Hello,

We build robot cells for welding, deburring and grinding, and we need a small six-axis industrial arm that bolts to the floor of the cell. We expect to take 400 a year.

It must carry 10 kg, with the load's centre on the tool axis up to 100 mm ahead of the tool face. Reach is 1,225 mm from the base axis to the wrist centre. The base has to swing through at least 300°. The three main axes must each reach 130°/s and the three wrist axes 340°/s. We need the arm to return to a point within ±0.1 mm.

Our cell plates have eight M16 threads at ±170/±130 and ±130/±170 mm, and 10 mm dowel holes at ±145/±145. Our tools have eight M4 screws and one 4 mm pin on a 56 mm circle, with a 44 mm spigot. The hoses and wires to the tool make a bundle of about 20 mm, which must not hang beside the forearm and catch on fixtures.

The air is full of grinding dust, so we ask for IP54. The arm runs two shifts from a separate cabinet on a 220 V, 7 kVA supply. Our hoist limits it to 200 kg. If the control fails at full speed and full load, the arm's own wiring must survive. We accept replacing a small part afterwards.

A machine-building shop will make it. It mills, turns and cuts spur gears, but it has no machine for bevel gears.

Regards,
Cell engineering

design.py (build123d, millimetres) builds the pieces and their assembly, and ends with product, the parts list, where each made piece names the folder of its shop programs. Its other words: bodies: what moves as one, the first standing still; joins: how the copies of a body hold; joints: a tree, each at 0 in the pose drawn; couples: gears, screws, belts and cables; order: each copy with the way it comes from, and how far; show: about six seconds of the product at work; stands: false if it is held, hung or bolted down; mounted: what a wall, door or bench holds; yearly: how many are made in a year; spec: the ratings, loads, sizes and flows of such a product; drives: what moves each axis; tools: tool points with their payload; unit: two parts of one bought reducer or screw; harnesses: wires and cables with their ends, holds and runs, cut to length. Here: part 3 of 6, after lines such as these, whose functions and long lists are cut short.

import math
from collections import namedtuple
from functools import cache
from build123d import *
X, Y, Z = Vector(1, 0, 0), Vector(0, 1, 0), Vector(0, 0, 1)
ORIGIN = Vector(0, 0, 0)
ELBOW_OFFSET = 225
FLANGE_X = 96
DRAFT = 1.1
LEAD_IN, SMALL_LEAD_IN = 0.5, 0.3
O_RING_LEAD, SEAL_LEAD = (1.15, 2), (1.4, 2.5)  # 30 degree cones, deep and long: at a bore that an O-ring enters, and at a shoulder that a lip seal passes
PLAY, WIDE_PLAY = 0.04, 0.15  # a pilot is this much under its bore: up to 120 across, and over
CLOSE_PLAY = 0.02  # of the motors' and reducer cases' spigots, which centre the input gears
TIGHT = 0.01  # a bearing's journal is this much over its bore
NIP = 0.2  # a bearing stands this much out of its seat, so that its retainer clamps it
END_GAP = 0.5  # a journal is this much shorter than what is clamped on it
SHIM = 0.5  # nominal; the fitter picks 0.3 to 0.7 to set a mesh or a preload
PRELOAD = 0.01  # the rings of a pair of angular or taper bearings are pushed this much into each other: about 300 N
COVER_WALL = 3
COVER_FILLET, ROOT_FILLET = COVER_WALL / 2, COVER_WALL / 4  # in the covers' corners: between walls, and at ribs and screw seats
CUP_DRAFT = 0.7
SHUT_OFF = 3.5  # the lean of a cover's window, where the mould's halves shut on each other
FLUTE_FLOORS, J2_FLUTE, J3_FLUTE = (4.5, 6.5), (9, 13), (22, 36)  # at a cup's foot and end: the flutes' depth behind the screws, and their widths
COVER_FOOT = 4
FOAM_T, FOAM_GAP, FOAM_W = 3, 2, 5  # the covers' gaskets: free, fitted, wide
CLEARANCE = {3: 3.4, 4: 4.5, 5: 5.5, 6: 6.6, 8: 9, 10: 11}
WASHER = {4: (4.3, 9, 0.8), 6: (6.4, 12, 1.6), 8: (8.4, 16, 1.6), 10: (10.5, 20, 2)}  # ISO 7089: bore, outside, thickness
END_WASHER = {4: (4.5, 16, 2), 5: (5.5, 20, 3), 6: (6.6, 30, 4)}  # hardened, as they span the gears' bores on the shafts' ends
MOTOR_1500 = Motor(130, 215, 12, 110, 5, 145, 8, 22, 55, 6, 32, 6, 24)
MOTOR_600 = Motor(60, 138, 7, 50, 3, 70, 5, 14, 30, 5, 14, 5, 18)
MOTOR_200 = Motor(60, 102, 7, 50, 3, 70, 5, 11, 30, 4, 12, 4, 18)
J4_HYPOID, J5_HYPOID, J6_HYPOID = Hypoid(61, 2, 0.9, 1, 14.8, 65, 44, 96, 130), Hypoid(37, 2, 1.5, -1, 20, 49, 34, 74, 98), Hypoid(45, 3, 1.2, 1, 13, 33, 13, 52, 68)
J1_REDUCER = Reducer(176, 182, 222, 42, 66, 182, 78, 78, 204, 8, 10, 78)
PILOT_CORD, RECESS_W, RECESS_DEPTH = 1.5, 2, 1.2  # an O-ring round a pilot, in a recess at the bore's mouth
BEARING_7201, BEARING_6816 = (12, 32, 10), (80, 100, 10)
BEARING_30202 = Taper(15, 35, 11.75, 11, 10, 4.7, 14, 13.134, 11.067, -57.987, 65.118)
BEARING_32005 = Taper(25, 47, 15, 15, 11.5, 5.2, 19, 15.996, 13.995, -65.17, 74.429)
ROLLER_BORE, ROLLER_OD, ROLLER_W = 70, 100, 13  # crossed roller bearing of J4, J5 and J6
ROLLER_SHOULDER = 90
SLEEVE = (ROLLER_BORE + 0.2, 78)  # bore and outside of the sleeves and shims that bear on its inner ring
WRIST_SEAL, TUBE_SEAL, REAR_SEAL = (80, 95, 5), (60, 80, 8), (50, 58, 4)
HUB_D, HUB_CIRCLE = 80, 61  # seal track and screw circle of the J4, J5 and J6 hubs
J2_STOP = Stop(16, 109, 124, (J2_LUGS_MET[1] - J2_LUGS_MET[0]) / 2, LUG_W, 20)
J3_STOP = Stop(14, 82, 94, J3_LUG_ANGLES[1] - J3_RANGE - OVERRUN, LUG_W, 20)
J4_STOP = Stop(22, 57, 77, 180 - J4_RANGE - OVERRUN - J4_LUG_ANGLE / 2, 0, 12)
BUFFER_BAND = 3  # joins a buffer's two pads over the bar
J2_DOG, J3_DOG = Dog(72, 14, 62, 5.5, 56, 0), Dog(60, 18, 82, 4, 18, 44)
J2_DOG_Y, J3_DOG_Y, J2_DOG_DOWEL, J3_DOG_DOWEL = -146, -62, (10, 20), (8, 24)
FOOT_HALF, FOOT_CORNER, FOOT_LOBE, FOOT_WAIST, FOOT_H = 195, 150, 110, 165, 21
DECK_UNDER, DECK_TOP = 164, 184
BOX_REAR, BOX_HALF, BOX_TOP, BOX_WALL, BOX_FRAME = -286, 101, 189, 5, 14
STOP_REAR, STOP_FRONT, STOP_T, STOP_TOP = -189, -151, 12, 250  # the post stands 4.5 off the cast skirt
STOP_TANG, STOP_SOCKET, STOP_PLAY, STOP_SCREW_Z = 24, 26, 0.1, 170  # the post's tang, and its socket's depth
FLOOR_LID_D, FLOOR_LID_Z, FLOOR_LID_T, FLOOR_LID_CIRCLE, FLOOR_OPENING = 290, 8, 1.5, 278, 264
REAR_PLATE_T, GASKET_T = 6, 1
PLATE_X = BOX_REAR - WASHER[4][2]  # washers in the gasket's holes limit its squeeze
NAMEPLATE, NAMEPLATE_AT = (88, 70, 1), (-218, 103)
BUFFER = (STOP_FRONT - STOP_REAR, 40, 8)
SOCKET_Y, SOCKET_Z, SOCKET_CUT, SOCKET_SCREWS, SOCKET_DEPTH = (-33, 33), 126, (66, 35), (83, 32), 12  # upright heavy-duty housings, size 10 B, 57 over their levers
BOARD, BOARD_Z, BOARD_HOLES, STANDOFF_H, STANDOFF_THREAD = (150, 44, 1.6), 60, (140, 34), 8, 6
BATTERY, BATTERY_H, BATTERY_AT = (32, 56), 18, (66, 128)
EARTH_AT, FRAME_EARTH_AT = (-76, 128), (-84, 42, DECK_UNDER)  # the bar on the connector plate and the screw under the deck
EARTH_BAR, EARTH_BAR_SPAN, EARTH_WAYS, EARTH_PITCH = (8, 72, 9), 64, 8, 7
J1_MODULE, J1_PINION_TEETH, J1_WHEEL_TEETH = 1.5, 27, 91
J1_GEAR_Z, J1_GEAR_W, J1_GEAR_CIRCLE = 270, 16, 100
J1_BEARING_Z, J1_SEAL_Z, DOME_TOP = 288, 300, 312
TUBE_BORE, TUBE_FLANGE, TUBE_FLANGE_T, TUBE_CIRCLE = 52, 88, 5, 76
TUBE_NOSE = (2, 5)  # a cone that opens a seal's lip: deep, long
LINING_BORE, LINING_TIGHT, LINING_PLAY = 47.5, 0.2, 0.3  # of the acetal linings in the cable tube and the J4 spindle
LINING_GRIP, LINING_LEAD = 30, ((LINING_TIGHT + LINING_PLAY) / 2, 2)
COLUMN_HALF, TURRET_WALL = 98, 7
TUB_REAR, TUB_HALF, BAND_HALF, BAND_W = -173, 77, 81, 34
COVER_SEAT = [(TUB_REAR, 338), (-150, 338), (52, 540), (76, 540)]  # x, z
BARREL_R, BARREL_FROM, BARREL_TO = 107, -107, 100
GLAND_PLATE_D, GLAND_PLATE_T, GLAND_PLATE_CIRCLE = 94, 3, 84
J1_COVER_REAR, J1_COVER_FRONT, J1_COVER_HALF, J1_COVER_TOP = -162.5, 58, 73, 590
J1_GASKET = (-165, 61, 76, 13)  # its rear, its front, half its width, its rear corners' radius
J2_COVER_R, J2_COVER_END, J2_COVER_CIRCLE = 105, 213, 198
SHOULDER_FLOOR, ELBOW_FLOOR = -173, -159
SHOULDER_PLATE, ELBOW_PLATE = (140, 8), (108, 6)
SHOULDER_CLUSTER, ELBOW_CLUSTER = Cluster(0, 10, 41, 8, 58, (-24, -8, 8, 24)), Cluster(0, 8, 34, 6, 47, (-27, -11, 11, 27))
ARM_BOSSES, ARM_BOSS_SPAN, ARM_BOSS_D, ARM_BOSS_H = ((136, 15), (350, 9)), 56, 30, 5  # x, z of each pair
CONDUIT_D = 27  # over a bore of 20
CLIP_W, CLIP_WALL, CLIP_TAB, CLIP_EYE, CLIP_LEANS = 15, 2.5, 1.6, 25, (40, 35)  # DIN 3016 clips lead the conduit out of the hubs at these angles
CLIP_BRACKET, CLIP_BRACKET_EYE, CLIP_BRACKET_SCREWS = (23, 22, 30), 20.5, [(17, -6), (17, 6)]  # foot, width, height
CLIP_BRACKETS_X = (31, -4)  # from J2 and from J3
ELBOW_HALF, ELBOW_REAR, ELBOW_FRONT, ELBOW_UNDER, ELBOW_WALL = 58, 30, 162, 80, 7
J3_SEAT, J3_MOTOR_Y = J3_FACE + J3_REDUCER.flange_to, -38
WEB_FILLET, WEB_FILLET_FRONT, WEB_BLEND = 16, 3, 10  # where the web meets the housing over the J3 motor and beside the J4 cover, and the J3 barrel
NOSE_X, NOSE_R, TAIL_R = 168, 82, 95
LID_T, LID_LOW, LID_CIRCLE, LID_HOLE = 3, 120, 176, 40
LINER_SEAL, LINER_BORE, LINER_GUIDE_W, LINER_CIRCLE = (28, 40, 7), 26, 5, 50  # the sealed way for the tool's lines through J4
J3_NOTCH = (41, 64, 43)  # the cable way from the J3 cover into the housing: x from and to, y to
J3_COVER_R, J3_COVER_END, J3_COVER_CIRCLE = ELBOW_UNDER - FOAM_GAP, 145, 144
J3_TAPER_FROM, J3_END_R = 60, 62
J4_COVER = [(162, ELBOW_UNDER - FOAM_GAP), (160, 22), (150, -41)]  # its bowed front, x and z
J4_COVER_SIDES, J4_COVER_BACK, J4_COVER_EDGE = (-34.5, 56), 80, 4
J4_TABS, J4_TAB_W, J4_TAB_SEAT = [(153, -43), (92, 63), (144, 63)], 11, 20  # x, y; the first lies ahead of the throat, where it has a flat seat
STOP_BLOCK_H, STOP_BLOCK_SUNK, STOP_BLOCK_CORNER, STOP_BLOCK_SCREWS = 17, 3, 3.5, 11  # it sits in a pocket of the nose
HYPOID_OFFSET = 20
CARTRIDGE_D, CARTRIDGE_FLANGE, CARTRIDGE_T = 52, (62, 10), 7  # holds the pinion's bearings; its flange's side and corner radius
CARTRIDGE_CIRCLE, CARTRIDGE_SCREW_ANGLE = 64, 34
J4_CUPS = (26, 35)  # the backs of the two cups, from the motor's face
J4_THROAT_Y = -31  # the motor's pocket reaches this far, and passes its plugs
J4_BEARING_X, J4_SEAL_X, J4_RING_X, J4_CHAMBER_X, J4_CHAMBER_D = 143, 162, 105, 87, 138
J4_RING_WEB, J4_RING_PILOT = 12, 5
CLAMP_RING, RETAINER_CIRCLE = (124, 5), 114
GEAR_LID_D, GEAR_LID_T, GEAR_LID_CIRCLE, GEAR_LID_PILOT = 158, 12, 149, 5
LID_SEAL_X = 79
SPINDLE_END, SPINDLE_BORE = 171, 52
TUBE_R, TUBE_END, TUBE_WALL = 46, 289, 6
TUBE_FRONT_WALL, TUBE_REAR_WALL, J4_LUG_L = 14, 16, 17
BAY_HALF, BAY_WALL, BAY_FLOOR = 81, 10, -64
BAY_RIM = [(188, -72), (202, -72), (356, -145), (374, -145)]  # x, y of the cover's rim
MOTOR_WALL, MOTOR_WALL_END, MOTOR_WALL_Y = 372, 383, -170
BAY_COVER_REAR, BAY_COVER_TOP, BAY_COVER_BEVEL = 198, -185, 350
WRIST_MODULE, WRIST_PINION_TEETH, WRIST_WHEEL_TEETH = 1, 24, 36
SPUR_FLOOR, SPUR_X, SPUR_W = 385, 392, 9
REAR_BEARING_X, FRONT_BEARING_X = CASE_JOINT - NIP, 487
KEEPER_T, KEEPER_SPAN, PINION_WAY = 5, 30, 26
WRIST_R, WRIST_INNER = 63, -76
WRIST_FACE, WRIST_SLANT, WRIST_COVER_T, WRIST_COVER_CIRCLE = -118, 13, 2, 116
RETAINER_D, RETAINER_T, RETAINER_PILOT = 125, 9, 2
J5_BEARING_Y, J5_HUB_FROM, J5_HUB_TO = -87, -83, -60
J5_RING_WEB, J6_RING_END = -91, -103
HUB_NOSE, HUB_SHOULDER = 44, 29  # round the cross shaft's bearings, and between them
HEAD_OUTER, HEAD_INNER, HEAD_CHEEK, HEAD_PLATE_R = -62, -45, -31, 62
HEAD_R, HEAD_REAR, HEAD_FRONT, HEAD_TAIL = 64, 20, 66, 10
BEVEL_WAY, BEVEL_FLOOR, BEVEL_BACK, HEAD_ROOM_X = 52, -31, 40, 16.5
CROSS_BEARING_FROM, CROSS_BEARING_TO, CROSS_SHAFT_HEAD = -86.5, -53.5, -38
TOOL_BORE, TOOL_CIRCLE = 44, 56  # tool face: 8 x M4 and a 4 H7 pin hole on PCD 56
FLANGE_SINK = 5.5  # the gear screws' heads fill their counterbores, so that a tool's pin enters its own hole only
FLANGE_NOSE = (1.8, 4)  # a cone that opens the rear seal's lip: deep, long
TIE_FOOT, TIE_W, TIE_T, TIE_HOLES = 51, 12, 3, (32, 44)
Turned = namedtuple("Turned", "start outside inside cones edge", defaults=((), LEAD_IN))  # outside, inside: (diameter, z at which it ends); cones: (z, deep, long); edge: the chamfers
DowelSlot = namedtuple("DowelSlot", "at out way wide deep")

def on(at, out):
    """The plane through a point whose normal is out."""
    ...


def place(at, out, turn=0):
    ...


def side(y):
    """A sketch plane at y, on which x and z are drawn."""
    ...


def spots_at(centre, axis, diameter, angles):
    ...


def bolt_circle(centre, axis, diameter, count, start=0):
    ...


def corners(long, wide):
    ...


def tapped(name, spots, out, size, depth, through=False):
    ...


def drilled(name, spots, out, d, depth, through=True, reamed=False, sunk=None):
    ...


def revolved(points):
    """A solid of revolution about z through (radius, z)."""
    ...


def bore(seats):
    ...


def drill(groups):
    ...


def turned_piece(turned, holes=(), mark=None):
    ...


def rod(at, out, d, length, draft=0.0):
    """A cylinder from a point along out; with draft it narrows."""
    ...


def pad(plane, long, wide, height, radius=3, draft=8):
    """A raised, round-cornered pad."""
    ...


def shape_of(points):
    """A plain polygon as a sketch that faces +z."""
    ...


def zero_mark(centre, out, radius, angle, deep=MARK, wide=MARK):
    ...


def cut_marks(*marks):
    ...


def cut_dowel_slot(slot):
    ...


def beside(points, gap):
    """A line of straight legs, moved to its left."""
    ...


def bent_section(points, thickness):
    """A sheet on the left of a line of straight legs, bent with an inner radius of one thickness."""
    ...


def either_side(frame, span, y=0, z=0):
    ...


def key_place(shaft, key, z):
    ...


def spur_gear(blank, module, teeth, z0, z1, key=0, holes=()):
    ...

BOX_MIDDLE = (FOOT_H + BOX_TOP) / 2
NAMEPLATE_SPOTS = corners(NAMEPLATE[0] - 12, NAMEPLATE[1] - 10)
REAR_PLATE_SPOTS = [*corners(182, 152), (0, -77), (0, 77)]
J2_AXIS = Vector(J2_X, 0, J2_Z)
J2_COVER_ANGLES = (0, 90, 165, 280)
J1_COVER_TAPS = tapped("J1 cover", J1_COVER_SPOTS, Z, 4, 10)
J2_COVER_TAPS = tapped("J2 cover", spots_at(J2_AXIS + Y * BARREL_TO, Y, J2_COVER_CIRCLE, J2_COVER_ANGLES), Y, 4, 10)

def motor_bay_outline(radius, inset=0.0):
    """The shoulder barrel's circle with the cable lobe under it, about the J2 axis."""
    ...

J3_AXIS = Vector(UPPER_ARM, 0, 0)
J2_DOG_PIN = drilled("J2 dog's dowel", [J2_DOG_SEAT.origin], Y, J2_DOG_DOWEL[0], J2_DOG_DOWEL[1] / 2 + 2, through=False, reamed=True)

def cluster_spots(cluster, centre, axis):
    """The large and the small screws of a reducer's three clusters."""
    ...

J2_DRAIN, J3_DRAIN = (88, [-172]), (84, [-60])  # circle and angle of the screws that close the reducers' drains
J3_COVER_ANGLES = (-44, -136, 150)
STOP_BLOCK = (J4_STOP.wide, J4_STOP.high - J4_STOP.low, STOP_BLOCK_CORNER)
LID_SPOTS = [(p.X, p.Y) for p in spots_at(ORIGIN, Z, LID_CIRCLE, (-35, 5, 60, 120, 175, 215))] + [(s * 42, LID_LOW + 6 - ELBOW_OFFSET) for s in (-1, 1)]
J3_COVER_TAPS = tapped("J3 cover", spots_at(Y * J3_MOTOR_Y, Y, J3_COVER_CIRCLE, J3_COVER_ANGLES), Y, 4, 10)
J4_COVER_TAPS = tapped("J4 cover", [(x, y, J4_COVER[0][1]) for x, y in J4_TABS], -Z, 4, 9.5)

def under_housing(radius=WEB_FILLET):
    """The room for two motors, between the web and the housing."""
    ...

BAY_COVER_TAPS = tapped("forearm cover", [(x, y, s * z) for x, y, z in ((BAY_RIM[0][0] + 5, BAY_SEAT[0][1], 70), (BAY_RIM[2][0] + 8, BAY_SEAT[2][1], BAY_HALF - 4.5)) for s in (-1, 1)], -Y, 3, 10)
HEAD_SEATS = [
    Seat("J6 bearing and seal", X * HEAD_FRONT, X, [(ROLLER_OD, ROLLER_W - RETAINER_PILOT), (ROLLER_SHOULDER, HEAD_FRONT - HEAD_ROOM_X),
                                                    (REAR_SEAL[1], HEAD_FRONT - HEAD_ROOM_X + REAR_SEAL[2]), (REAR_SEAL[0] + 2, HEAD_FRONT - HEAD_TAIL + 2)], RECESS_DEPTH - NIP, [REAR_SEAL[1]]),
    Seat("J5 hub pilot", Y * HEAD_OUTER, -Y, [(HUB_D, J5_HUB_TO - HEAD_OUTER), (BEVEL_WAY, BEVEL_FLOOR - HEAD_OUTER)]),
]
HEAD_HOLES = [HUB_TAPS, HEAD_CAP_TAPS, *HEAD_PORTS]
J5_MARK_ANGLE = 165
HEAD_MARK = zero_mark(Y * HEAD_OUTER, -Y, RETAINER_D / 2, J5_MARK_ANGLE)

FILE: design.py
@cache
def head_skin(stock=0):
    with BuildPart() as skin:
        with BuildSketch():  # the cheek that hangs on J5
            add(shape_of([(-70, HEAD_OUTER - 8), (80, HEAD_OUTER - 8), (80, HEAD_CHEEK), (HEAD_REAR - 2, HEAD_CHEEK), (-35, HEAD_INNER + 1), (-70, HEAD_INNER + 1)]))
        extrude(amount=HEAD_R + 5, both=True, taper=DRAFT)
        with BuildSketch(Plane.XZ):
            with BuildLine():
                round_end = ThreePointArc((0, HEAD_PLATE_R), (-HEAD_PLATE_R, 0), (0, -HEAD_PLATE_R))
                Polyline(round_end @ 1, (75, -HEAD_PLATE_R - 2), (75, HEAD_PLATE_R + 2), round_end @ 0)
            make_face()
        extrude(amount=80, both=True, mode=Mode.INTERSECT)
        with BuildSketch(Plane.YZ):
            add(shape_of([(y, s * z) for s in (1, -1) for y, z in ((0, HEAD_R + 50), (HEAD_OUTER - 10, HEAD_R - 22))[::s]]))
        extrude(amount=90, both=True, mode=Mode.INTERSECT)
        add(place(ORIGIN, X) * revolved([(0, HEAD_TAIL - 1), (36, HEAD_TAIL + 1), (50, HEAD_TAIL + 3), (54, HEAD_REAR - 1), (HEAD_R, HEAD_REAR), (HEAD_R, 72), (0, 72)]))
        add(place(ORIGIN, Y) * revolved([(0, HEAD_INNER - 2), (42, HEAD_INNER - 2), (32, BEVEL_FLOOR + 3), (0, BEVEL_FLOOR + 5)]))  # over the bevel pinion
        split(bisect_by=Plane.YZ.offset(HEAD_FRONT + stock), keep=Keep.BOTTOM)
        split(bisect_by=side(HEAD_OUTER - stock), keep=Keep.BOTTOM)
    return skin.part


def make_wrist_head():
    with BuildPart() as head:
        add(head_skin())
        bore(HEAD_SEATS)
        drill(HEAD_HOLES)
        cut_marks(HEAD_MARK)
    return head.part


# ======================================================================== moulded covers: each is its outer form less the same form, a wall smaller
def under_cover_seat(lift=0):
    """All that lies under the turret's stepped cover seat, or so much above it."""
    (rear, low), (knee, _), (brow, high), _ = COVER_SEAT
    shift = lift * math.tan(math.radians(22.5))
    with BuildPart() as part:
        with BuildSketch(Plane.XZ):
            add(shape_of([(rear - 60, low + lift), (knee - shift, low + lift), (brow - shift, high + lift), (140, high + lift), (140, 280), (rear - 60, 280)]))
        extrude(amount=140, both=True)
    return part.part


def j1_cover_form(wall=0):
    low = COVER_SEAT[0][1] - 1
    with BuildPart() as form:
        with BuildSketch(Plane.XY.offset(low)):
            with Locations(((J1_COVER_REAR + J1_COVER_FRONT) / 2, 0)):
                RectangleRounded(J1_COVER_FRONT - J1_COVER_REAR - 2 * wall, 2 * (J1_COVER_HALF - wall), 12 - wall)
        extrude(amount=J1_COVER_TOP - wall - low, taper=0.6)
        chamfer(form.edges().group_by(Axis.Z)[-1], 8 - wall * 0.6)
        if wall:
            fillet([e for e in form.edges().filter_by(Plane.XY) if e.center().Z > low + 1], COVER_WALL)
        else:
            with BuildPart() as flange:
                with BuildSketch(Plane.XY.offset(low)):
                    with Locations(((TUB_REAR + COVER_SEAT[3][0] - 2) / 2, 0)):
                        RectangleRounded(COVER_SEAT[3][0] - 2 - TUB_REAR, 2 * BAND_HALF, 6)
                extrude(amount=J1_COVER_TOP - low, taper=0.6)
                add(under_cover_seat(COVER_FOOT), mode=Mode.INTERSECT)
                fillet(flange.edges().filter_by(Axis.Y).filter_by_position(Axis.X, TUB_REAR + 10, COVER_SEAT[2][0]), COVER_FOOT)
            fillet([e for e in form.edges(Select.NEW) if e.center().Z > low + 1], COVER_FILLET)
            for y in (-58, 58):  # gussets beside the rear screws
                for z, reach, thick in ((low + 2, TUB_REAR + 1, 3), (low + 72, J1_COVER_REAR + 1.5, 1.6)):
                    with BuildSketch(Plane.XY.offset(z)):
                        with Locations((reach, y)):
                            Rectangle(J1_COVER_REAR + 2.5 - reach, thick, align=(Align.MIN, Align.CENTER))
                loft(ruled=True)
                fillet(form.edges(Select.NEW).filter_by(Axis.Y, reverse=True), ROOT_FILLET)
    return form.part


def make_j1_cover():
    with BuildPart() as cover:
        add(j1_cover_form())
        add(j1_cover_form(COVER_WALL), mode=Mode.SUBTRACT)
        add(under_cover_seat(), mode=Mode.SUBTRACT)
        add(cover_stops(J1_COVER_TAPS))
        add(cover_pins(J1_COVER_TAPS, FOAM_GAP), mode=Mode.SUBTRACT)
    return cover.part


def cover_pins(taps, stop=0):
    """The screw holes through a cover's feet."""
    return [rod(spot, taps.out, CLEARANCE[taps.thread] + 0.2, COVER_FOOT + stop, DRAFT) for spot in taps.spots]


def cover_stops(taps):
    """Bosses under a cover's feet, which limit its gasket's squeeze to a third"""
    return [rod(spot + taps.out * FOAM_GAP, -taps.out, 2 * taps.thread + 0.5, FOAM_GAP, DRAFT) for spot in taps.spots]


def flutes(centre, length, circle, angles, wall, widths):
    """The flutes down a motor cup's side to its screws; they widen and deepen along +y."""
    with BuildPart() as cuts:
        for spot, angle in zip(spots_at(centre + Y * (-1 if wall else COVER_FOOT), Y, circle, angles), angles):
            for y, floor, width in zip((0, length), FLUTE_FLOORS, widths):
                with BuildSketch(Plane(place(spot + Y * y, Y, -angle))):
                    with Locations((15 + width / 2 - floor, 0)):
                        SlotCenterToCenter(30, width + 2 * wall)
            loft(ruled=True)
        if not wall:
            fillet(cuts.edges().group_by(Axis.Y)[0], ROOT_FILLET)
    return cuts.part

def j2_cover_form(wall=0):
    centre, length = J2_AXIS + Y * BARREL_TO, J2_COVER_END - BARREL_TO
    with BuildPart() as form:
        extrude(-(on(centre, -Y) * motor_bay_outline(J2_COVER_R, wall)).face(), amount=length - wall, taper=CUP_DRAFT)
        fillet(form.edges().group_by(Axis.Y)[-1], 6 - wall)
        add(flutes(centre, length, J2_COVER_CIRCLE, J2_COVER_ANGLES, wall, J2_FLUTE), mode=Mode.SUBTRACT)
        if wall:
            fillet([e for e in form.edges(Select.NEW) if e.center().Y > BARREL_TO + 1], COVER_FILLET)
    return form.part


def make_j2_cover():
    with BuildPart() as cover:
        add(j2_cover_form())
        add(j2_cover_form(COVER_WALL), mode=Mode.SUBTRACT)
        add(cover_pins(J2_COVER_TAPS), mode=Mode.SUBTRACT)
    return cover.part


def j3_cover_form(wall=0):
    """A cup with a tapered end, squared off toward the housing and the J4 cover."""
    lean = (J3_TAPER_FROM - J3_MOTOR_Y) * math.tan(math.radians(CUP_DRAFT))
    with BuildPart() as form:
        for y, r in ((J3_MOTOR_Y, J3_COVER_R), (J3_TAPER_FROM, J3_COVER_R - lean), (J3_COVER_END - wall, J3_END_R)):
            with BuildSketch(Plane.XZ.offset(-y)) as outline:
                Rectangle(r - wall, r - wall, align=Align.MIN)
                fillet(outline.vertices().sort_by_distance((0, 0))[-1], 7 - wall)
                Circle(r - wall)
        loft(ruled=True)
        fillet(form.edges().group_by(Axis.Y)[-1], 1 if wall else 2)
        add(flutes(Y * J3_MOTOR_Y, J3_COVER_END - J3_MOTOR_Y, J3_COVER_CIRCLE, J3_COVER_ANGLES, wall, J3_FLUTE), mode=Mode.SUBTRACT)
        if wall:
            fillet([e for e in form.edges(Select.NEW) if e.center().Y > J3_MOTOR_Y + 1], COVER_FILLET)
    return form.part


def j3_cover_notch():
    """Lets the motor's cables up into the housing"""
    x0, x1, end = J3_NOTCH
    with BuildPart() as notch:
        with BuildSketch(Plane.XY.offset(J3_COVER_R)) as outline:
            with Locations(((x0 + x1) / 2, J3_MOTOR_Y)):
                Trapezoid(x1 - x0 + 3, end - J3_MOTOR_Y, 90 - SHUT_OFF, align=(Align.CENTER, Align.MIN))
            fillet(outline.vertices().group_by(Axis.Y)[-1], COVER_WALL)
        extrude(amount=12, both=True)
    return notch.part


def j3_cover_room():
    """The cover's rim stands 1 off the web's fillet"""
    return Pos(0, 0, -1) * under_housing(WEB_FILLET + 1)


def make_j3_cover():
    with BuildPart() as cover:
        add(j3_cover_form())
        add(j3_cover_form(COVER_WALL), mode=Mode.SUBTRACT)
        add(j3_cover_notch(), mode=Mode.SUBTRACT)
        add(j3_cover_room(), mode=Mode.INTERSECT)
        add(cover_pins(J3_COVER_TAPS), mode=Mode.SUBTRACT)
    return cover.part


def j4_cover_form(wall=0):
    """A cup that closes against the housing above it."""
    (x0, top), (x1, z1), (x2, bottom) = J4_COVER
    near, far = J4_COVER_SIDES
    lean = (top - bottom) * math.tan(math.radians(0.6))
    with BuildPart() as form:
        with BuildSketch(Plane.XZ) as profile:
            with BuildLine():
                front = ThreePointArc((x2 - wall, bottom + wall), (x1 - wall - 2, z1), (x0 - wall, top))
                Polyline(front @ 1, (J4_COVER_BACK + wall, top), (J4_COVER_BACK + wall + lean, bottom + wall), front @ 0)
            make_face()
            fillet(profile.vertices().group_by(Axis.Y)[0], 8 - wall)
        extrude(amount=80, both=True)
        with BuildSketch(Plane.YZ):
            add(shape_of([(near + wall + lean, bottom), (far - wall - lean, bottom), (far - wall, top), (near + wall, top)]))
        extrude(amount=200, mode=Mode.INTERSECT)
        fillet([e for e in form.edges() if e.center().Z < top - 1 and abs(e.center().Y - (near + far) / 2) > 20], J4_COVER_EDGE - wall)
        if not wall:
            for x, y in J4_TABS:
                tip, root = y + math.copysign(J4_TAB_W / 2, y), far - COVER_WALL if y > 0 else near + COVER_WALL
                add(pad(on((x, (tip + root) / 2, top - COVER_FOOT), -Z), J4_TAB_W, abs(root - tip), COVER_FOOT, 2, DRAFT))
    return form.part


def make_j4_cover():
    with BuildPart() as cover:
        add(j4_cover_form())
        add(j4_cover_form(COVER_WALL), mode=Mode.SUBTRACT)
        add(cover_pins(J4_COVER_TAPS), mode=Mode.SUBTRACT)
    return cover.part


def beyond_bay_rim():
    """All that lies on the forearm's side of the bay's rim."""
    with BuildPart() as part:
        with BuildSketch():
            add(shape_of([(140, BAY_RIM[0][1]), *BAY_RIM[1:3], (420, BAY_RIM[3][1]), (420, -30), (140, -30)]))
        extrude(amount=130, both=True)
    return part.part


def forearm_cover_form(wall=0):
    rim, front = BAY_RIM[0][1], MOTOR_WALL + (8 if wall else 0.1 - FOAM_GAP)
    lean = SHUT_OFF if wall else CUP_DRAFT  # the pockets' inner faces are the edges of the open front
    with BuildPart() as form:
        with BuildSketch(side(rim + 1)):
            with Locations(((BAY_COVER_REAR + wall + 420) / 2, 0)):
                Rectangle(420 - BAY_COVER_REAR - wall, 2 * (BAY_HALF + 0.5 - wall))
        extrude(amount=rim + 1 - BAY_COVER_TOP - wall, taper=0.7)
        split(bisect_by=on((BAY_COVER_BEVEL, BAY_COVER_TOP, 0), (-Y).rotate(Axis.Z, 38)).offset(-wall), keep=Keep.BOTTOM)
        fillet([e for e in form.edges() if e.center().Y < rim and e.center().X < 410], 9 - wall)
        split(bisect_by=on((front, BAY_RIM[3][1], 0), X.rotate(Axis.Z, -lean)), keep=Keep.BOTTOM)
        for spot in BAY_COVER_TAPS.spots[2:]:  # pockets for the front screws
            corner = spot + Vector(10, 5 if wall else -FOAM_GAP - COVER_FOOT, math.copysign(10, spot.Z))
            with BuildPart(mode=Mode.SUBTRACT) as pocket:
                add(pad(on(corner, Y), 27 + 1.4 * wall, 27 + 1.4 * wall, 50, 3.5 + 0.7 * wall, draft=lean))
                if not wall:
                    fillet(pocket.edges().group_by(Axis.Y)[-1], ROOT_FILLET)
            if wall:
                fillet([e for e in form.edges(Select.NEW) if e.center().Y < corner.Y - 1 and e.center().X < front - 3], ROOT_FILLET)
        if not wall:
            add(pad(on((BAY_RIM[0][0] + 9, rim - COVER_FOOT, 0), -Y), 18, 2 * BAY_HALF - 4, COVER_FOOT + 1, draft=DRAFT))  # lip for the rear screws
            fillet(form.edges(Select.NEW).group_by(Axis.Y)[0], COVER_FILLET)
    return form.part


def make_forearm_cover():
    with BuildPart() as cover:
        add(forearm_cover_form())
        add(forearm_cover_form(COVER_WALL), mode=Mode.SUBTRACT)
        add(beyond_bay_rim(), mode=Mode.SUBTRACT)
        add(cover_stops(BAY_COVER_TAPS))
        add(cover_pins(BAY_COVER_TAPS, FOAM_GAP), mode=Mode.SUBTRACT)
    return cover.part


# ======================================================================== turned pieces and gears; z is the station along the joint's axis
TUBE_TOP = DOME_TOP - 3
SPACER_L, WHEEL_L = FRONT_BEARING_X - REAR_BEARING_X - BEARING_7201[2], REAR_BEARING_X - SPUR_X
J4_SPINDLE_FROM = J4_RING_X - J4_RING_PILOT + END_GAP
J6_BEARING_X = HEAD_FRONT + RETAINER_PILOT - ROLLER_W
CUP_FROM, CUP_TO = CROSS_BEARING_FROM + BEARING_30202.width, CROSS_BEARING_TO - BEARING_30202.width
CONE_FROM, CONE_TO = CROSS_BEARING_FROM + BEARING_30202.cone_w, CROSS_BEARING_TO - BEARING_30202.cone_w
CROSS_KEYS = (CROSS_BEARING_FROM - SHIM - MOTOR_600.key_l / 2, CROSS_BEARING_TO + SHIM + MOTOR_600.key_l / 2)

CABLE_TUBE = Turned(DECK_UNDER - TUBE_FLANGE_T, [(TUBE_FLANGE, DECK_UNDER), (TUBE_SEAL[0] - PLAY, TUBE_TOP)], [(TUBE_BORE, TUBE_TOP)], [(TUBE_TOP, *TUBE_NOSE)])
TUBE_BUSH = Turned(CABLE_TUBE.start - 3, [(TUBE_BORE - LINING_PLAY, TUBE_TOP - LINING_GRIP), (TUBE_BORE + LINING_TIGHT, TUBE_TOP), (TUBE_SEAL[0] - 2 * TUBE_NOSE[0] - 0.5, TUBE_TOP + 2)],
                   [(LINING_BORE, TUBE_TOP + 2)], [(TUBE_TOP - LINING_GRIP, *LINING_LEAD)])  # lines the whole tube, and keeps the cables off its edges
CENTRE_GEAR = Turned(J1_GEAR_Z, [(J1_MODULE * (J1_WHEEL_TEETH + 2), J1_GEAR_Z + J1_GEAR_W), (86, J1_BEARING_Z), (BEARING_6816[0] + TIGHT, J1_BEARING_Z + BEARING_6816[2])],
                     [(J1_REDUCER.bore, J1_GEAR_Z + 4), (64, J1_BEARING_Z + BEARING_6816[2])])
J1_PINION = Turned(8, [(35, 39), (J1_MODULE * (J1_PINION_TEETH + 2), 56)], [(MOTOR_1500.shaft, 56)])
SPINDLE = Turned(J4_SPINDLE_FROM, [(ROLLER_BORE - PLAY, J4_BEARING_X + ROLLER_W), (HUB_D - PLAY, SPINDLE_END)], [(SPINDLE_BORE, SPINDLE_END)], [(J4_BEARING_X + ROLLER_W, *SEAL_LEAD)])
LINING_END = SPINDLE_END + TUBE_REAR_WALL + 4
SPINDLE_LINING = Turned(J4_RING_X - J4_RING_WEB - 9, [(SPINDLE_BORE - LINING_PLAY, J4_BEARING_X), (SPINDLE_BORE + LINING_TIGHT, SPINDLE_END - 1), (SPINDLE_BORE - LINING_PLAY, LINING_END)],
                        [(LINING_BORE, LINING_END)], [(z, *LINING_LEAD) for z in (J4_BEARING_X, SPINDLE_END - 1)])  # keeps the wrist's cables off the ring gear, the spindle and the forearm's bore
CARTRIDGE_END = J4_CUPS[1] + BEARING_32005.cup_w
CARTRIDGE = Turned(0, [(82, CARTRIDGE_T), (CARTRIDGE_D - CLOSE_PLAY, CARTRIDGE_END)], [
    (MOTOR_600.spigot + 2 * RECESS_W, RECESS_DEPTH), (MOTOR_600.spigot, MOTOR_600.spigot_h + 1), (BEARING_32005.outside + 1, J4_CUPS[0] - BEARING_32005.cup_w - 1),
    (BEARING_32005.outside - 2 * TIGHT, J4_CUPS[0]), (40, J4_CUPS[1]), (BEARING_32005.outside - 2 * TIGHT, CARTRIDGE_END)])
J4_SPACER = Turned(J4_CUPS[0] + PRELOAD, [(29, J4_CUPS[1])], [(BEARING_32005.bore + 0.2, J4_CUPS[1])])  # between the J4 pinion's cones, ground to give the preload
SPINDLE_SLEEVE = Turned(J4_RING_X + SHIM, [(SLEEVE[1], J4_BEARING_X)], [(SLEEVE[0], J4_BEARING_X)])
J4_CLAMP = Turned(J4_BEARING_X - CLAMP_RING[1], [(CLAMP_RING[0], J4_BEARING_X)], [(ROLLER_SHOULDER, J4_BEARING_X)])
GEAR_LID = Turned(J4_CHAMBER_X - GEAR_LID_T, [(GEAR_LID_D, J4_CHAMBER_X), (J4_CHAMBER_D - WIDE_PLAY, J4_CHAMBER_X + GEAR_LID_PILOT)],
                  [(WRIST_SEAL[1], LID_SEAL_X + WRIST_SEAL[2]), (84, J4_CHAMBER_X + 2.5), (J4_HYPOID.ring + 2, J4_CHAMBER_X + GEAR_LID_PILOT)])
LINER = Turned(ELBOW_REAR - 1, [(LINER_SEAL[0], TUBE_END + 1)], [(LINER_BORE, TUBE_END + 1)], [(TUBE_END + 1, 0.5, 2)], SMALL_LEAD_IN)  # stands still, and parts the tool's lines from the wrist's wires
LINER_FLANGE = Turned(ELBOW_REAR - LID_T, [(LID_HOLE - WIDE_PLAY, ELBOW_REAR), (LINER_CIRCLE + 9, ELBOW_REAR + 6), (LINER_SEAL[0] + 4, ELBOW_REAR + 10)],
                      [(LINER_BORE, LINER.start), (LINER_SEAL[0] + WIDE_PLAY, ELBOW_REAR + 10)])
LINER_GUIDE = Turned(0, [(LINER_SEAL[1] + 0.1, LINER_GUIDE_W)], [(LINER_SEAL[0] + 0.2, LINER_GUIDE_W)])  # keeps the liner centred in its seal
LINER_SLEEVE = (LINER_SEAL[0] - LINING_TIGHT, LINER_SEAL[0] + 1, ELBOW_REAR + 15, TUBE_END - TUBE_FRONT_WALL - 10)  # shrunk on where the wrist's cables wind round it: bore, outside, from, to
WRIST_PINION = Turned(6, [(20, SPUR_X - MOTOR_WALL - 1), (WRIST_MODULE * (WRIST_PINION_TEETH + 2), 30.5)], [(MOTOR_200.shaft, 30.5)])
WRIST_WHEEL = Turned(0, [(WRIST_MODULE * (WRIST_WHEEL_TEETH + 2), SPUR_W), (20, WHEEL_L - 1), (17.2, WHEEL_L)], [(BEARING_7201[0], WHEEL_L)])
PINION_SPACER = Turned(PRELOAD, [(16, SPACER_L)], [(12.4, SPACER_L)])  # between a wrist pinion's inner rings: ground shorter than the outer one by the preload
OUTER_SPACER = Turned(0, [(BEARING_7201[1] - 0.5, SPACER_L)], [(PINION_WAY + 1, SPACER_L)])  # between its outer rings
CROSS_SPACER = Turned(CONE_FROM + PRELOAD, [(19.5, CONE_TO)], [(BEARING_30202.bore + 0.2, CONE_TO)])  # between the cross shaft's cones, ground to give the preload
RETAINER = Turned(NIP, [(RETAINER_D, RETAINER_T)], [(ROLLER_OD, RETAINER_PILOT), (88, RETAINER_T - WRIST_SEAL[2]), (WRIST_SEAL[1], RETAINER_T)])
J5_HUB = Turned(CROSS_BEARING_FROM, [(HUB_NOSE, J5_HUB_FROM), (ROLLER_BORE - PLAY, J5_BEARING_Y + ROLLER_W), (HUB_D - PLAY, J5_HUB_TO), (HUB_NOSE, CROSS_BEARING_TO)],
                [(BEARING_30202.outside, CUP_FROM), (HUB_SHOULDER, CUP_TO), (BEARING_30202.outside, CROSS_BEARING_TO)], [(J5_BEARING_Y + ROLLER_W, *SEAL_LEAD)])
CROSS_SHAFT = Turned(J6_RING_END + END_GAP, [(BEARING_30202.bore + TIGHT, CROSS_SHAFT_HEAD), (20, CROSS_SHAFT_HEAD + 3)], [])
TOOL_FLANGE = Turned(HEAD_TAIL, [(REAR_SEAL[0] - PLAY, BEVEL_BACK + END_GAP), (ROLLER_BORE - PLAY, J6_BEARING_X + ROLLER_W), (HUB_D, FLANGE_X)], [(TOOL_BORE, FLANGE_X)],
                     [(HEAD_TAIL, *FLANGE_NOSE), (J6_BEARING_X + ROLLER_W, *SEAL_LEAD)])
FLANGE_SLEEVE = Turned(BEVEL_BACK, [(SLEEVE[1], J6_BEARING_X - SHIM)], [(SLEEVE[0], J6_BEARING_X - SHIM)])

TUBE_HOLES = [drilled("flange screws", bolt_circle(Z * CABLE_TUBE.start, Z, TUBE_CIRCLE, 4, 45), -Z, CLEARANCE[5], TUBE_FLANGE_T)]
CENTRE_GEAR_HOLES = [drilled("sleeve screws", bolt_circle(Z * (J1_GEAR_Z + J1_GEAR_W), Z, J1_GEAR_CIRCLE, 6), Z, CLEARANCE[5], J1_GEAR_W, sunk=(10, 7))]
SPINDLE_HOLES = [drilled("through screws", bolt_circle(Z * SPINDLE_END, Z, HUB_CIRCLE, 8, 22.5), Z, CLEARANCE[5], SPINDLE_END - J4_SPINDLE_FROM)]
J4_CLAMP_HOLES = [drilled("screws", bolt_circle(Z * J4_BEARING_X, Z, RETAINER_CIRCLE, 8), Z, CLEARANCE[4], CLAMP_RING[1])]
GEAR_LID_HOLES = [drilled("screws", bolt_circle(Z * GEAR_LID.start, Z, GEAR_LID_CIRCLE, 6, 15), -Z, CLEARANCE[4], GEAR_LID_T)]
CARTRIDGE_HOLES = [drilled("motor screws", bolt_circle(ORIGIN, Z, MOTOR_600.circle, 4, 45), -Z, CLEARANCE[5], CARTRIDGE_T),
                   drilled("own screws", bolt_circle(ORIGIN, Z, CARTRIDGE_CIRCLE, 4, CARTRIDGE_SCREW_ANGLE), -Z, CLEARANCE[3], CARTRIDGE_T, sunk=(6, 3.5))]
RETAINER_HOLES = [drilled("screws", bolt_circle(Z * RETAINER_T, Z, RETAINER_CIRCLE, 12), Z, CLEARANCE[4], RETAINER_T)]
HEAD_CAP_HOLES = [drilled("screws", bolt_circle(Z * RETAINER_T, Z, RETAINER_CIRCLE, 8, 22.5), Z, CLEARANCE[4], RETAINER_T, sunk=(8, 4.5))]
LINER_TAPS = tapped("lid screws", bolt_circle(Z * ELBOW_REAR, Z, LINER_CIRCLE, 4, 45), -Z, 4, 6, through=True)
RETAINER_MARK, HEAD_CAP_MARK = (zero_mark(Z * RETAINER_T, Z, RETAINER_D / 2, angle, 3) for angle in (-J5_MARK_ANGLE, 0))
FLANGE_MARK = zero_mark(Z * FLANGE_X, Z, HUB_D / 2, 0, 12)
J5_HUB_HOLES = [drilled("through screws", bolt_circle(Z * J5_HUB_TO, Z, HUB_CIRCLE, 8, 22.5), Z, CLEARANCE[5], J5_HUB_TO - J5_HUB_FROM)]
CROSS_SHAFT_HOLES = [tapped("end screw", [Z * CROSS_SHAFT.start], -Z, 5, 11)]
FLANGE_HOLES = [drilled("gear screws", bolt_circle(Z * FLANGE_X, Z, HUB_CIRCLE, 4, 45), Z, CLEARANCE[5], FLANGE_X - BEVEL_BACK - END_GAP, sunk=(9.5, FLANGE_SINK)),
                tapped("tool screws", bolt_circle(Z * FLANGE_X, Z, TOOL_CIRCLE, 8, 22.5), Z, 4, 9),
                drilled("tool pin", bolt_circle(Z * FLANGE_X, Z, TOOL_CIRCLE, 1, 90), Z, 4, 8, through=False, reamed=True)]


def make_tube_bush():
    return turned_piece(TUBE_BUSH)


def make_cable_tube():
    return turned_piece(CABLE_TUBE, TUBE_HOLES)


def make_centre_gear():
    return spur_gear(CENTRE_GEAR, J1_MODULE, J1_WHEEL_TEETH, J1_GEAR_Z, J1_GEAR_Z + J1_GEAR_W, holes=CENTRE_GEAR_HOLES)


def make_j1_pinion():
    return spur_gear(J1_PINION, J1_MODULE, J1_PINION_TEETH, J1_PINION.outside[0][1], J1_PINION.outside[1][1], key=MOTOR_1500.key)


def make_spindle():
    return turned_piece(SPINDLE, SPINDLE_HOLES)


def make_spindle_lining():
    return turned_piece(SPINDLE_LINING)


def make_j4_cartridge():
    """The pinion is set and locked in it on the bench. Being steel, it keeps the preload when warm, and it stays in when the motor comes off."""
    with BuildPart() as cartridge:
        add(turned_piece(CARTRIDGE, CARTRIDGE_HOLES))
        with BuildSketch():
            RectangleRounded(CARTRIDGE_FLANGE[0], *CARTRIDGE_FLANGE)
        extrude(amount=CARTRIDGE_END, mode=Mode.INTERSECT)
    return cartridge.part


def make_j4_spacer():
    return turned_piece(J4_SPACER)


def make_spindle_sleeve():
    return turned_piece(SPINDLE_SLEEVE)


def make_j4_clamp_ring():
    return turned_piece(J4_CLAMP, J4_CLAMP_HOLES)


def make_gear_lid():
    return turned_piece(GEAR_LID, GEAR_LID_HOLES)


def make_liner():
    return turned_piece(LINER)


def make_liner_flange():
    return turned_piece(LINER_FLANGE, [LINER_TAPS])


def make_liner_guide():
    return turned_piece(LINER_GUIDE)


def make_cross_spacer():
    return turned_piece(CROSS_SPACER)


def make_wrist_pinion():
    return spur_gear(WRIST_PINION, WRIST_MODULE, WRIST_PINION_TEETH, WRIST_PINION.outside[0][1], WRIST_PINION.outside[1][1], key=MOTOR_200.key)


def make_wrist_wheel():
    return spur_gear(WRIST_WHEEL, WRIST_MODULE, WRIST_WHEEL_TEETH, 0, SPUR_W, key=MOTOR_200.key)


def make_outer_spacer():
    return turned_piece(OUTER_SPACER)


def make_pinion_spacer():
    return turned_piece(PINION_SPACER)


def make_wrist_retainer():
    return turned_piece(RETAINER, RETAINER_HOLES, RETAINER_MARK)


def make_head_cap():
    return turned_piece(RETAINER, HEAD_CAP_HOLES, HEAD_CAP_MARK)


def make_j5_hub():
    return turned_piece(J5_HUB, J5_HUB_HOLES)


def make_cross_shaft():
    with BuildPart() as shaft:
        add(turned_piece(CROSS_SHAFT, CROSS_SHAFT_HOLES))
        add([key_place(BEARING_30202.bore, MOTOR_600.key, z) * make_key(MOTOR_600) for z in CROSS_KEYS], mode=Mode.SUBTRACT)
    return shaft.part


def make_tool_flange():
    return turned_piece(TOOL_FLANGE, FLANGE_HOLES, FLANGE_MARK)


def make_flange_sleeve():
    return turned_piece(FLANGE_SLEEVE)


# ======================================================================== pieces cut from sheet and plate
REAR_PLATE = place((PLATE_X - REAR_PLATE_T, 0, BOX_MIDDLE), X)
REAR_PLATE_SIZE = (2 * BOX_HALF - 7, BOX_TOP - FOOT_H - 2, 6)  # wide, high, corner radius
BATTERY_SPAN = BATTERY[1] + 12


def on_rear_plate(points, z=REAR_PLATE_T):
    return [(y, height - BOX_MIDDLE, z) for y, height in points]


SOCKET_SPOTS = [(middle + y, SOCKET_Z + z) for middle in SOCKET_Y for z, y in corners(*SOCKET_SCREWS)]
EARTH_SPOTS = [(EARTH_AT[0], EARTH_AT[1] + s * EARTH_BAR_SPAN / 2) for s in (-1, 1)]
BOARD_SPOTS = [(y, BOARD_Z + z) for y, z in corners(*BOARD_HOLES)] + [(0, BOARD_Z)]
BATTERY_SPOTS = [(BATTERY_AT[0], BATTERY_AT[1] + s * BATTERY_SPAN / 2) for s in (-1, 1)]
REAR_PLATE_HOLES = [tapped(name, on_rear_plate(spots), Z, size, REAR_PLATE_T, through=True)
                    for name, spots, size in (("sockets", SOCKET_SPOTS, 4), ("board and battery", BOARD_SPOTS + BATTERY_SPOTS, 3), ("earth bar", EARTH_SPOTS, 4))]
REAR_PLATE_HOLES.append(drilled("plate screws", [(*spot, REAR_PLATE_T) for spot in REAR_PLATE_SPOTS], Z, CLEARANCE[4], REAR_PLATE_T))


def plate(outline, thickness, holes=()):
    with BuildPart() as part:
        with BuildSketch():
            add(outline)
        extrude(amount=thickness)
        drill(holes)
    return part.part


def pierce(spots, d):
    with Locations(*spots):
        Circle(d / 2, mode=Mode.SUBTRACT)


def disc_outline(d, circle, count, start=0, bore_d=0):
    with BuildSketch() as outline:
        Circle(d / 2)
        pierce(bolt_circle(ORIGIN, Z, circle, count, start), CLEARANCE[4])
        if bore_d:
            pierce([ORIGIN], bore_d)
    return outline.sketch


def make_floor_lid():
    return plate(disc_outline(FLOOR_LID_D, FLOOR_LID_CIRCLE, 6, 30), FLOOR_LID_T)


def make_gland_plate():
    return plate(disc_outline(GLAND_PLATE_D, GLAND_PLATE_CIRCLE, 4, 45, 40.4), GLAND_PLATE_T)  # hole for an M40 x 1.5 gland


def make_wrist_cover():
    return plate(disc_outline(2 * WRIST_R, WRIST_COVER_CIRCLE, 8), WRIST_COVER_T)


def connector_plate_outline():
    with BuildSketch() as outline:
        RectangleRounded(*REAR_PLATE_SIZE)
        with Locations(*[(y, SOCKET_Z - BOX_MIDDLE) for y in SOCKET_Y]):
            RectangleRounded(*SOCKET_CUT, 2, rotation=90, mode=Mode.SUBTRACT)
    return outline.sketch


def make_connector_plate():
    return plate(connector_plate_outline(), REAR_PLATE_T, REAR_PLATE_HOLES)


def make_plate_gasket():
    """Lies between the box and the connector plate"""
    with BuildSketch() as outline:
        RectangleRounded(*REAR_PLATE_SIZE)
        RectangleRounded(2 * (BOX_HALF - BOX_FRAME - 2), BOX_TOP - FOOT_H - 2 * BOX_FRAME, 8, mode=Mode.SUBTRACT)
        pierce(REAR_PLATE_SPOTS, WASHER[4][1])
    return plate(outline.sketch, GASKET_T)


def washer_plate(bore_d, outside_d, thickness):
    with BuildSketch() as outline:
        Circle(outside_d / 2)
        pierce([ORIGIN], bore_d)
    return plate(outline.sketch, thickness)


def make_end_washer_m4():
    return washer_plate(*END_WASHER[4])


def make_end_washer_m5():
    return washer_plate(*END_WASHER[5])


def make_end_washer_m6():
    return washer_plate(*END_WASHER[6])


def make_mesh_shim():
    """Sets a ring gear's distance from its pinion"""
    return washer_plate(*SLEEVE, SHIM)


def make_nameplate():
    with BuildSketch() as outline:
        RectangleRounded(*NAMEPLATE[:2], 1.5)
        pierce(NAMEPLATE_SPOTS, CLEARANCE[3])
    return plate(outline.sketch, NAMEPLATE[2])


CLAMP_PLATES = [place(Y * SHOULDER_FLOOR, -Y), place(J3_AXIS + Y * ELBOW_FLOOR, -Y)]
CLIP_R = CONDUIT_D / 2 + CLIP_WALL
CLIP_BRACKETS = [Pos(x, z + s * (CLIP_R + TIE_T), size[1]) * Rot(0, 0, -s * 90) for x, (_, z), size, s in zip(CLIP_BRACKETS_X, ARM_BOSSES, (SHOULDER_PLATE, ELBOW_PLATE), (1, -1))]
CLIP_TAPS = [tapped("clip bracket", [(at * Pos(*spot)).position for spot in CLIP_BRACKET_SCREWS], Z, 4, at.position.Z, through=True) for at in CLIP_BRACKETS]


def clamp_plate_outline(size, cluster, drain):
    with BuildSketch() as outline:
        Circle(size[0] / 2)
        large, small = cluster_spots(cluster, ORIGIN, Z)
        pierce(large, CLEARANCE[cluster.large])
        pierce([*small, *spots_at(ORIGIN, Z, *drain)], CLEARANCE[cluster.small])
    return outline.sketch


def make_shoulder_plate():
    return plate(clamp_plate_outline(SHOULDER_PLATE, SHOULDER_CLUSTER, J2_DRAIN), SHOULDER_PLATE[1], CLIP_TAPS[:1])


def make_elbow_plate():
    return plate(clamp_plate_outline(ELBOW_PLATE, ELBOW_CLUSTER, J3_DRAIN), ELBOW_PLATE[1], CLIP_TAPS[1:])

def make_elbow_lid():
    with BuildSketch() as outline:
        RectangleRounded(2 * ELBOW_HALF - 6, ELBOW_OFFSET - LID_LOW + 1, 10, align=(Align.CENTER, Align.MAX))
        Circle(TAIL_R - 1)
        pierce([*LID_SPOTS, *((spot.X, spot.Y) for spot in LINER_TAPS.spots)], CLEARANCE[4])
        pierce([ORIGIN], LID_HOLE)  # for the tool's lines
    return plate(outline.sketch, LID_T)


def make_bearing_keeper():
    """Holds both wrist pinions' bearings in the neck"""
    with BuildSketch() as outline:
        SlotCenterToCenter(2 * HYPOID_OFFSET, 41, rotation=90)
        pierce([(0, -HYPOID_OFFSET), (0, HYPOID_OFFSET)], PINION_WAY)
        pierce([(-KEEPER_SPAN / 2, 0), (KEEPER_SPAN / 2, 0)], CLEARANCE[4])
    return plate(outline.sketch, KEEPER_T)


J2_DOG_T, J3_DOG_T = J2_STOP.high - J2_STOP.low, J3_STOP.high - J3_STOP.low
J2_DOG_HOLES = [drilled("screws", either_side(Pos(), J2_DOG.screws, 0, J2_DOG_T / 2), -Y, CLEARANCE[8], J2_DOG.foot_h),
                drilled("dowel", [Z * (J2_DOG_T / 2)], -Y, J2_DOG_DOWEL[0], J2_DOG_PIN.depth, through=False, reamed=True)]
J3_DOG_HOLES = [drilled("screws", either_side(Pos(), J3_DOG.screws, J3_DOG.foot_h / 2, J3_DOG_T), Z, CLEARANCE[8], J3_DOG_T),
                drilled("dowel", [(-J3_DOG.dowels / 2, J3_DOG.foot_h / 2, J3_DOG_T)], Z, J3_DOG_DOWEL[0], J3_DOG_T, reamed=True)]
J3_DOG_SLOT = DowelSlot(Vector(J3_DOG.dowels / 2, J3_DOG.foot_h / 2, J3_DOG_T), Z, X, J3_DOG_DOWEL[0], J3_DOG_T)
STOP_BLOCK_HOLES = [drilled("screws", either_side(Pos(), STOP_BLOCK_SCREWS, 0, STOP_BLOCK_H), Z, CLEARANCE[5], STOP_BLOCK_H, sunk=(9, 4))]


def dog_outline(dog, stop):
    with BuildSketch() as outline:
        Rectangle(dog.foot, dog.foot_h, align=(Align.CENTER, Align.MIN))
        Rectangle(stop.wide, dog.height, align=(Align.CENTER, Align.MIN))
        fillet(outline.vertices().sort_by_distance((0, dog.foot_h))[:2], dog.root)
    return outline.sketch


def make_j2_dog():
    """Its bar bends at 340 N m, 12 kN at the lug, and so takes an overrun at full speed, 118 J, in 10 mm; it is then replaced"""
    return plate(dog_outline(J2_DOG, J2_STOP), J2_DOG_T, J2_DOG_HOLES)


def make_j3_dog():
    """Its bar bends at 210 N m, 7.7 kN at the lug, and so takes an overrun at full speed, 49 J, in 6.5 mm; it is then replaced."""
    with BuildPart() as dog:
        add(plate(dog_outline(J3_DOG, J3_STOP), J3_DOG_T, J3_DOG_HOLES))
        cut_dowel_slot(J3_DOG_SLOT)
    return dog.part


def stop_block_outline():
    with BuildSketch() as outline:
        RectangleRounded(STOP_BLOCK[0] - STOP_PLAY, STOP_BLOCK[1] - STOP_PLAY, STOP_BLOCK_CORNER)
    return outline.sketch


def make_j4_stop_block():
    """Its buffer takes an overrun at full speed, and is then replaced; the pocket's wall bears the blow."""
    return plate(stop_block_outline(), STOP_BLOCK_H, STOP_BLOCK_HOLES)


def saddle_buffer(stop):
    """NBR of 80 Shore A, bonded over a stop's bar; its flanks meet the lugs square. The joint's axis is z"""
    angle, top = math.radians(stop.angle), stop.high + BUFFER_BAND
    low, high = ((r * math.sin(angle) - stop.lug / 2) / math.cos(angle) for r in (stop.low, stop.high))
    half = [(stop.wide / 2, stop.high), (stop.wide / 2, stop.low), (low, stop.low), (high, stop.high), (high - BUFFER_BAND, top)]
    return plate(shape_of([*half, *[(-x, y) for x, y in half[::-1]]]), stop.long)


def make_j2_buffer():
    return saddle_buffer(J2_STOP)


def make_j3_buffer():
    return saddle_buffer(J3_STOP)


def make_j4_buffer():
    return saddle_buffer(J4_STOP)


def make_stop_buffer():
    with BuildSketch() as outline:
        RectangleRounded(*BUFFER[:2], 2)
    return plate(outline.sketch, BUFFER[2])


def stop_post_outline():
    with BuildSketch() as outline:
        RectangleRounded(STOP_FRONT - STOP_REAR, STOP_TOP - BOX_TOP, 2, align=(Align.CENTER, Align.MIN))
        Rectangle(STOP_TANG, STOP_SOCKET - 1, align=(Align.CENTER, Align.MAX))
        chamfer(outline.vertices().group_by(Axis.Y)[0], 1)
        with Locations((-STOP_TANG / 2, STOP_SCREW_Z - BOX_TOP)):  # for the tip of the screw that keeps it in
            Rectangle(8, CLEARANCE[6], mode=Mode.SUBTRACT)
    return outline.sketch


def make_stop_post():
    return plate(stop_post_outline(), STOP_T)


def make_j3_gasket():
    """Lies round the cable way between the J3 cover and the housing; its legs end under the cover's sealed rim"""
    (x0, x1, end), start = J3_NOTCH, WEB_FILLET - 6
    with BuildSketch() as outline:
        with Locations(((x0 + x1) / 2, start)):
            for rim, mode in ((1 + FOAM_W, Mode.ADD), (1, Mode.SUBTRACT)):
                Rectangle(x1 - x0 + 2 * rim, end - J3_MOTOR_Y - start + rim, align=(Align.CENTER, Align.MIN), mode=mode)
    return plate(outline.sketch, FOAM_T)


def make_j4_gasket():
    """Lies on the J4 cover's rim"""
    (near, far), front = J4_COVER_SIDES, J4_COVER[0][0]
    with BuildSketch() as outline:
        with Locations(((J4_COVER_BACK + front) / 2, (near + far) / 2)):
            RectangleRounded(front - J4_COVER_BACK, far - near, J4_COVER_EDGE)
            RectangleRounded(front - J4_COVER_BACK - 2 * FOAM_W, far - near - 2 * (J4_THROAT_Y - near), 2, mode=Mode.SUBTRACT)
    return plate(outline.sketch, FOAM_T)


# The stepped gaskets are cut flat and follow their seats; they are drawn unsqueezed, in the middle of their gaps.
J1_GASKET_LINE = beside([(J1_GASKET[0], COVER_SEAT[0][1]), *COVER_SEAT[1:3], (J1_GASKET[1], COVER_SEAT[3][1])], -(FOAM_T + FOAM_GAP) / 2)
BAY_GASKET_LINE = beside([(x, -y) for x, y in ((BAY_COVER_REAR - 1.5, BAY_RIM[0][1]), *BAY_RIM[1:3], (MOTOR_WALL, BAY_RIM[3][1]))], -(FOAM_T + FOAM_GAP) / 2)


def j1_gasket_outline(front):
    rear, _, half, corner = J1_GASKET
    with BuildSketch() as outline:
        for inset, mode in ((0, Mode.ADD), (FOAM_W, Mode.SUBTRACT)):
            with BuildSketch(mode=mode) as edge:
                with Locations(((rear + front) / 2, 0)):
                    Rectangle(front - rear - 2 * inset, 2 * (half - inset))
                fillet(edge.vertices().group_by(Axis.X)[0], corner - inset)
        with Locations((front, 0)):  # its ends butt under the cover's front lip, and close when it is squeezed
            Rectangle(3 * FOAM_W, 0.2, mode=Mode.SUBTRACT)
    return outline.sketch


def bay_gasket_outline(front):
    rear = BAY_GASKET_LINE[0][0]
    with BuildSketch() as outline:
        with Locations((front, 0)):
            Rectangle(front - rear, 2 * BAY_HALF, align=(Align.MAX, Align.CENTER))
            Rectangle(front - BAY_COVER_REAR - COVER_WALL, 2 * (BAY_HALF - BAY_WALL), align=(Align.MAX, Align.CENTER), mode=Mode.SUBTRACT)
        pierce([(front - MOTOR_WALL + spot.X, spot.Z) for spot in BAY_COVER_TAPS.spots[2:]], 2 * BAY_COVER_TAPS.thread)
    return outline.sketch


def stepped_gasket(line, outline):
    with BuildPart() as gasket:
        with BuildSketch(Plane.XZ):
            add(bent_section(line, FOAM_T))
        extrude(amount=COLUMN_HALF, both=True)
        extrude(outline(line[-1][0]), amount=J1_COVER_TOP, dir=Z, mode=Mode.INTERSECT)
    return gasket.part


def make_j1_gasket():
    """Lies under the J1 cover, whose deep walls give less than 0.1 between the screws"""
    return stepped_gasket(J1_GASKET_LINE, j1_gasket_outline)


def make_bay_gasket():
    """Lies under the forearm cover"""
    return stepped_gasket(BAY_GASKET_LINE, bay_gasket_outline)
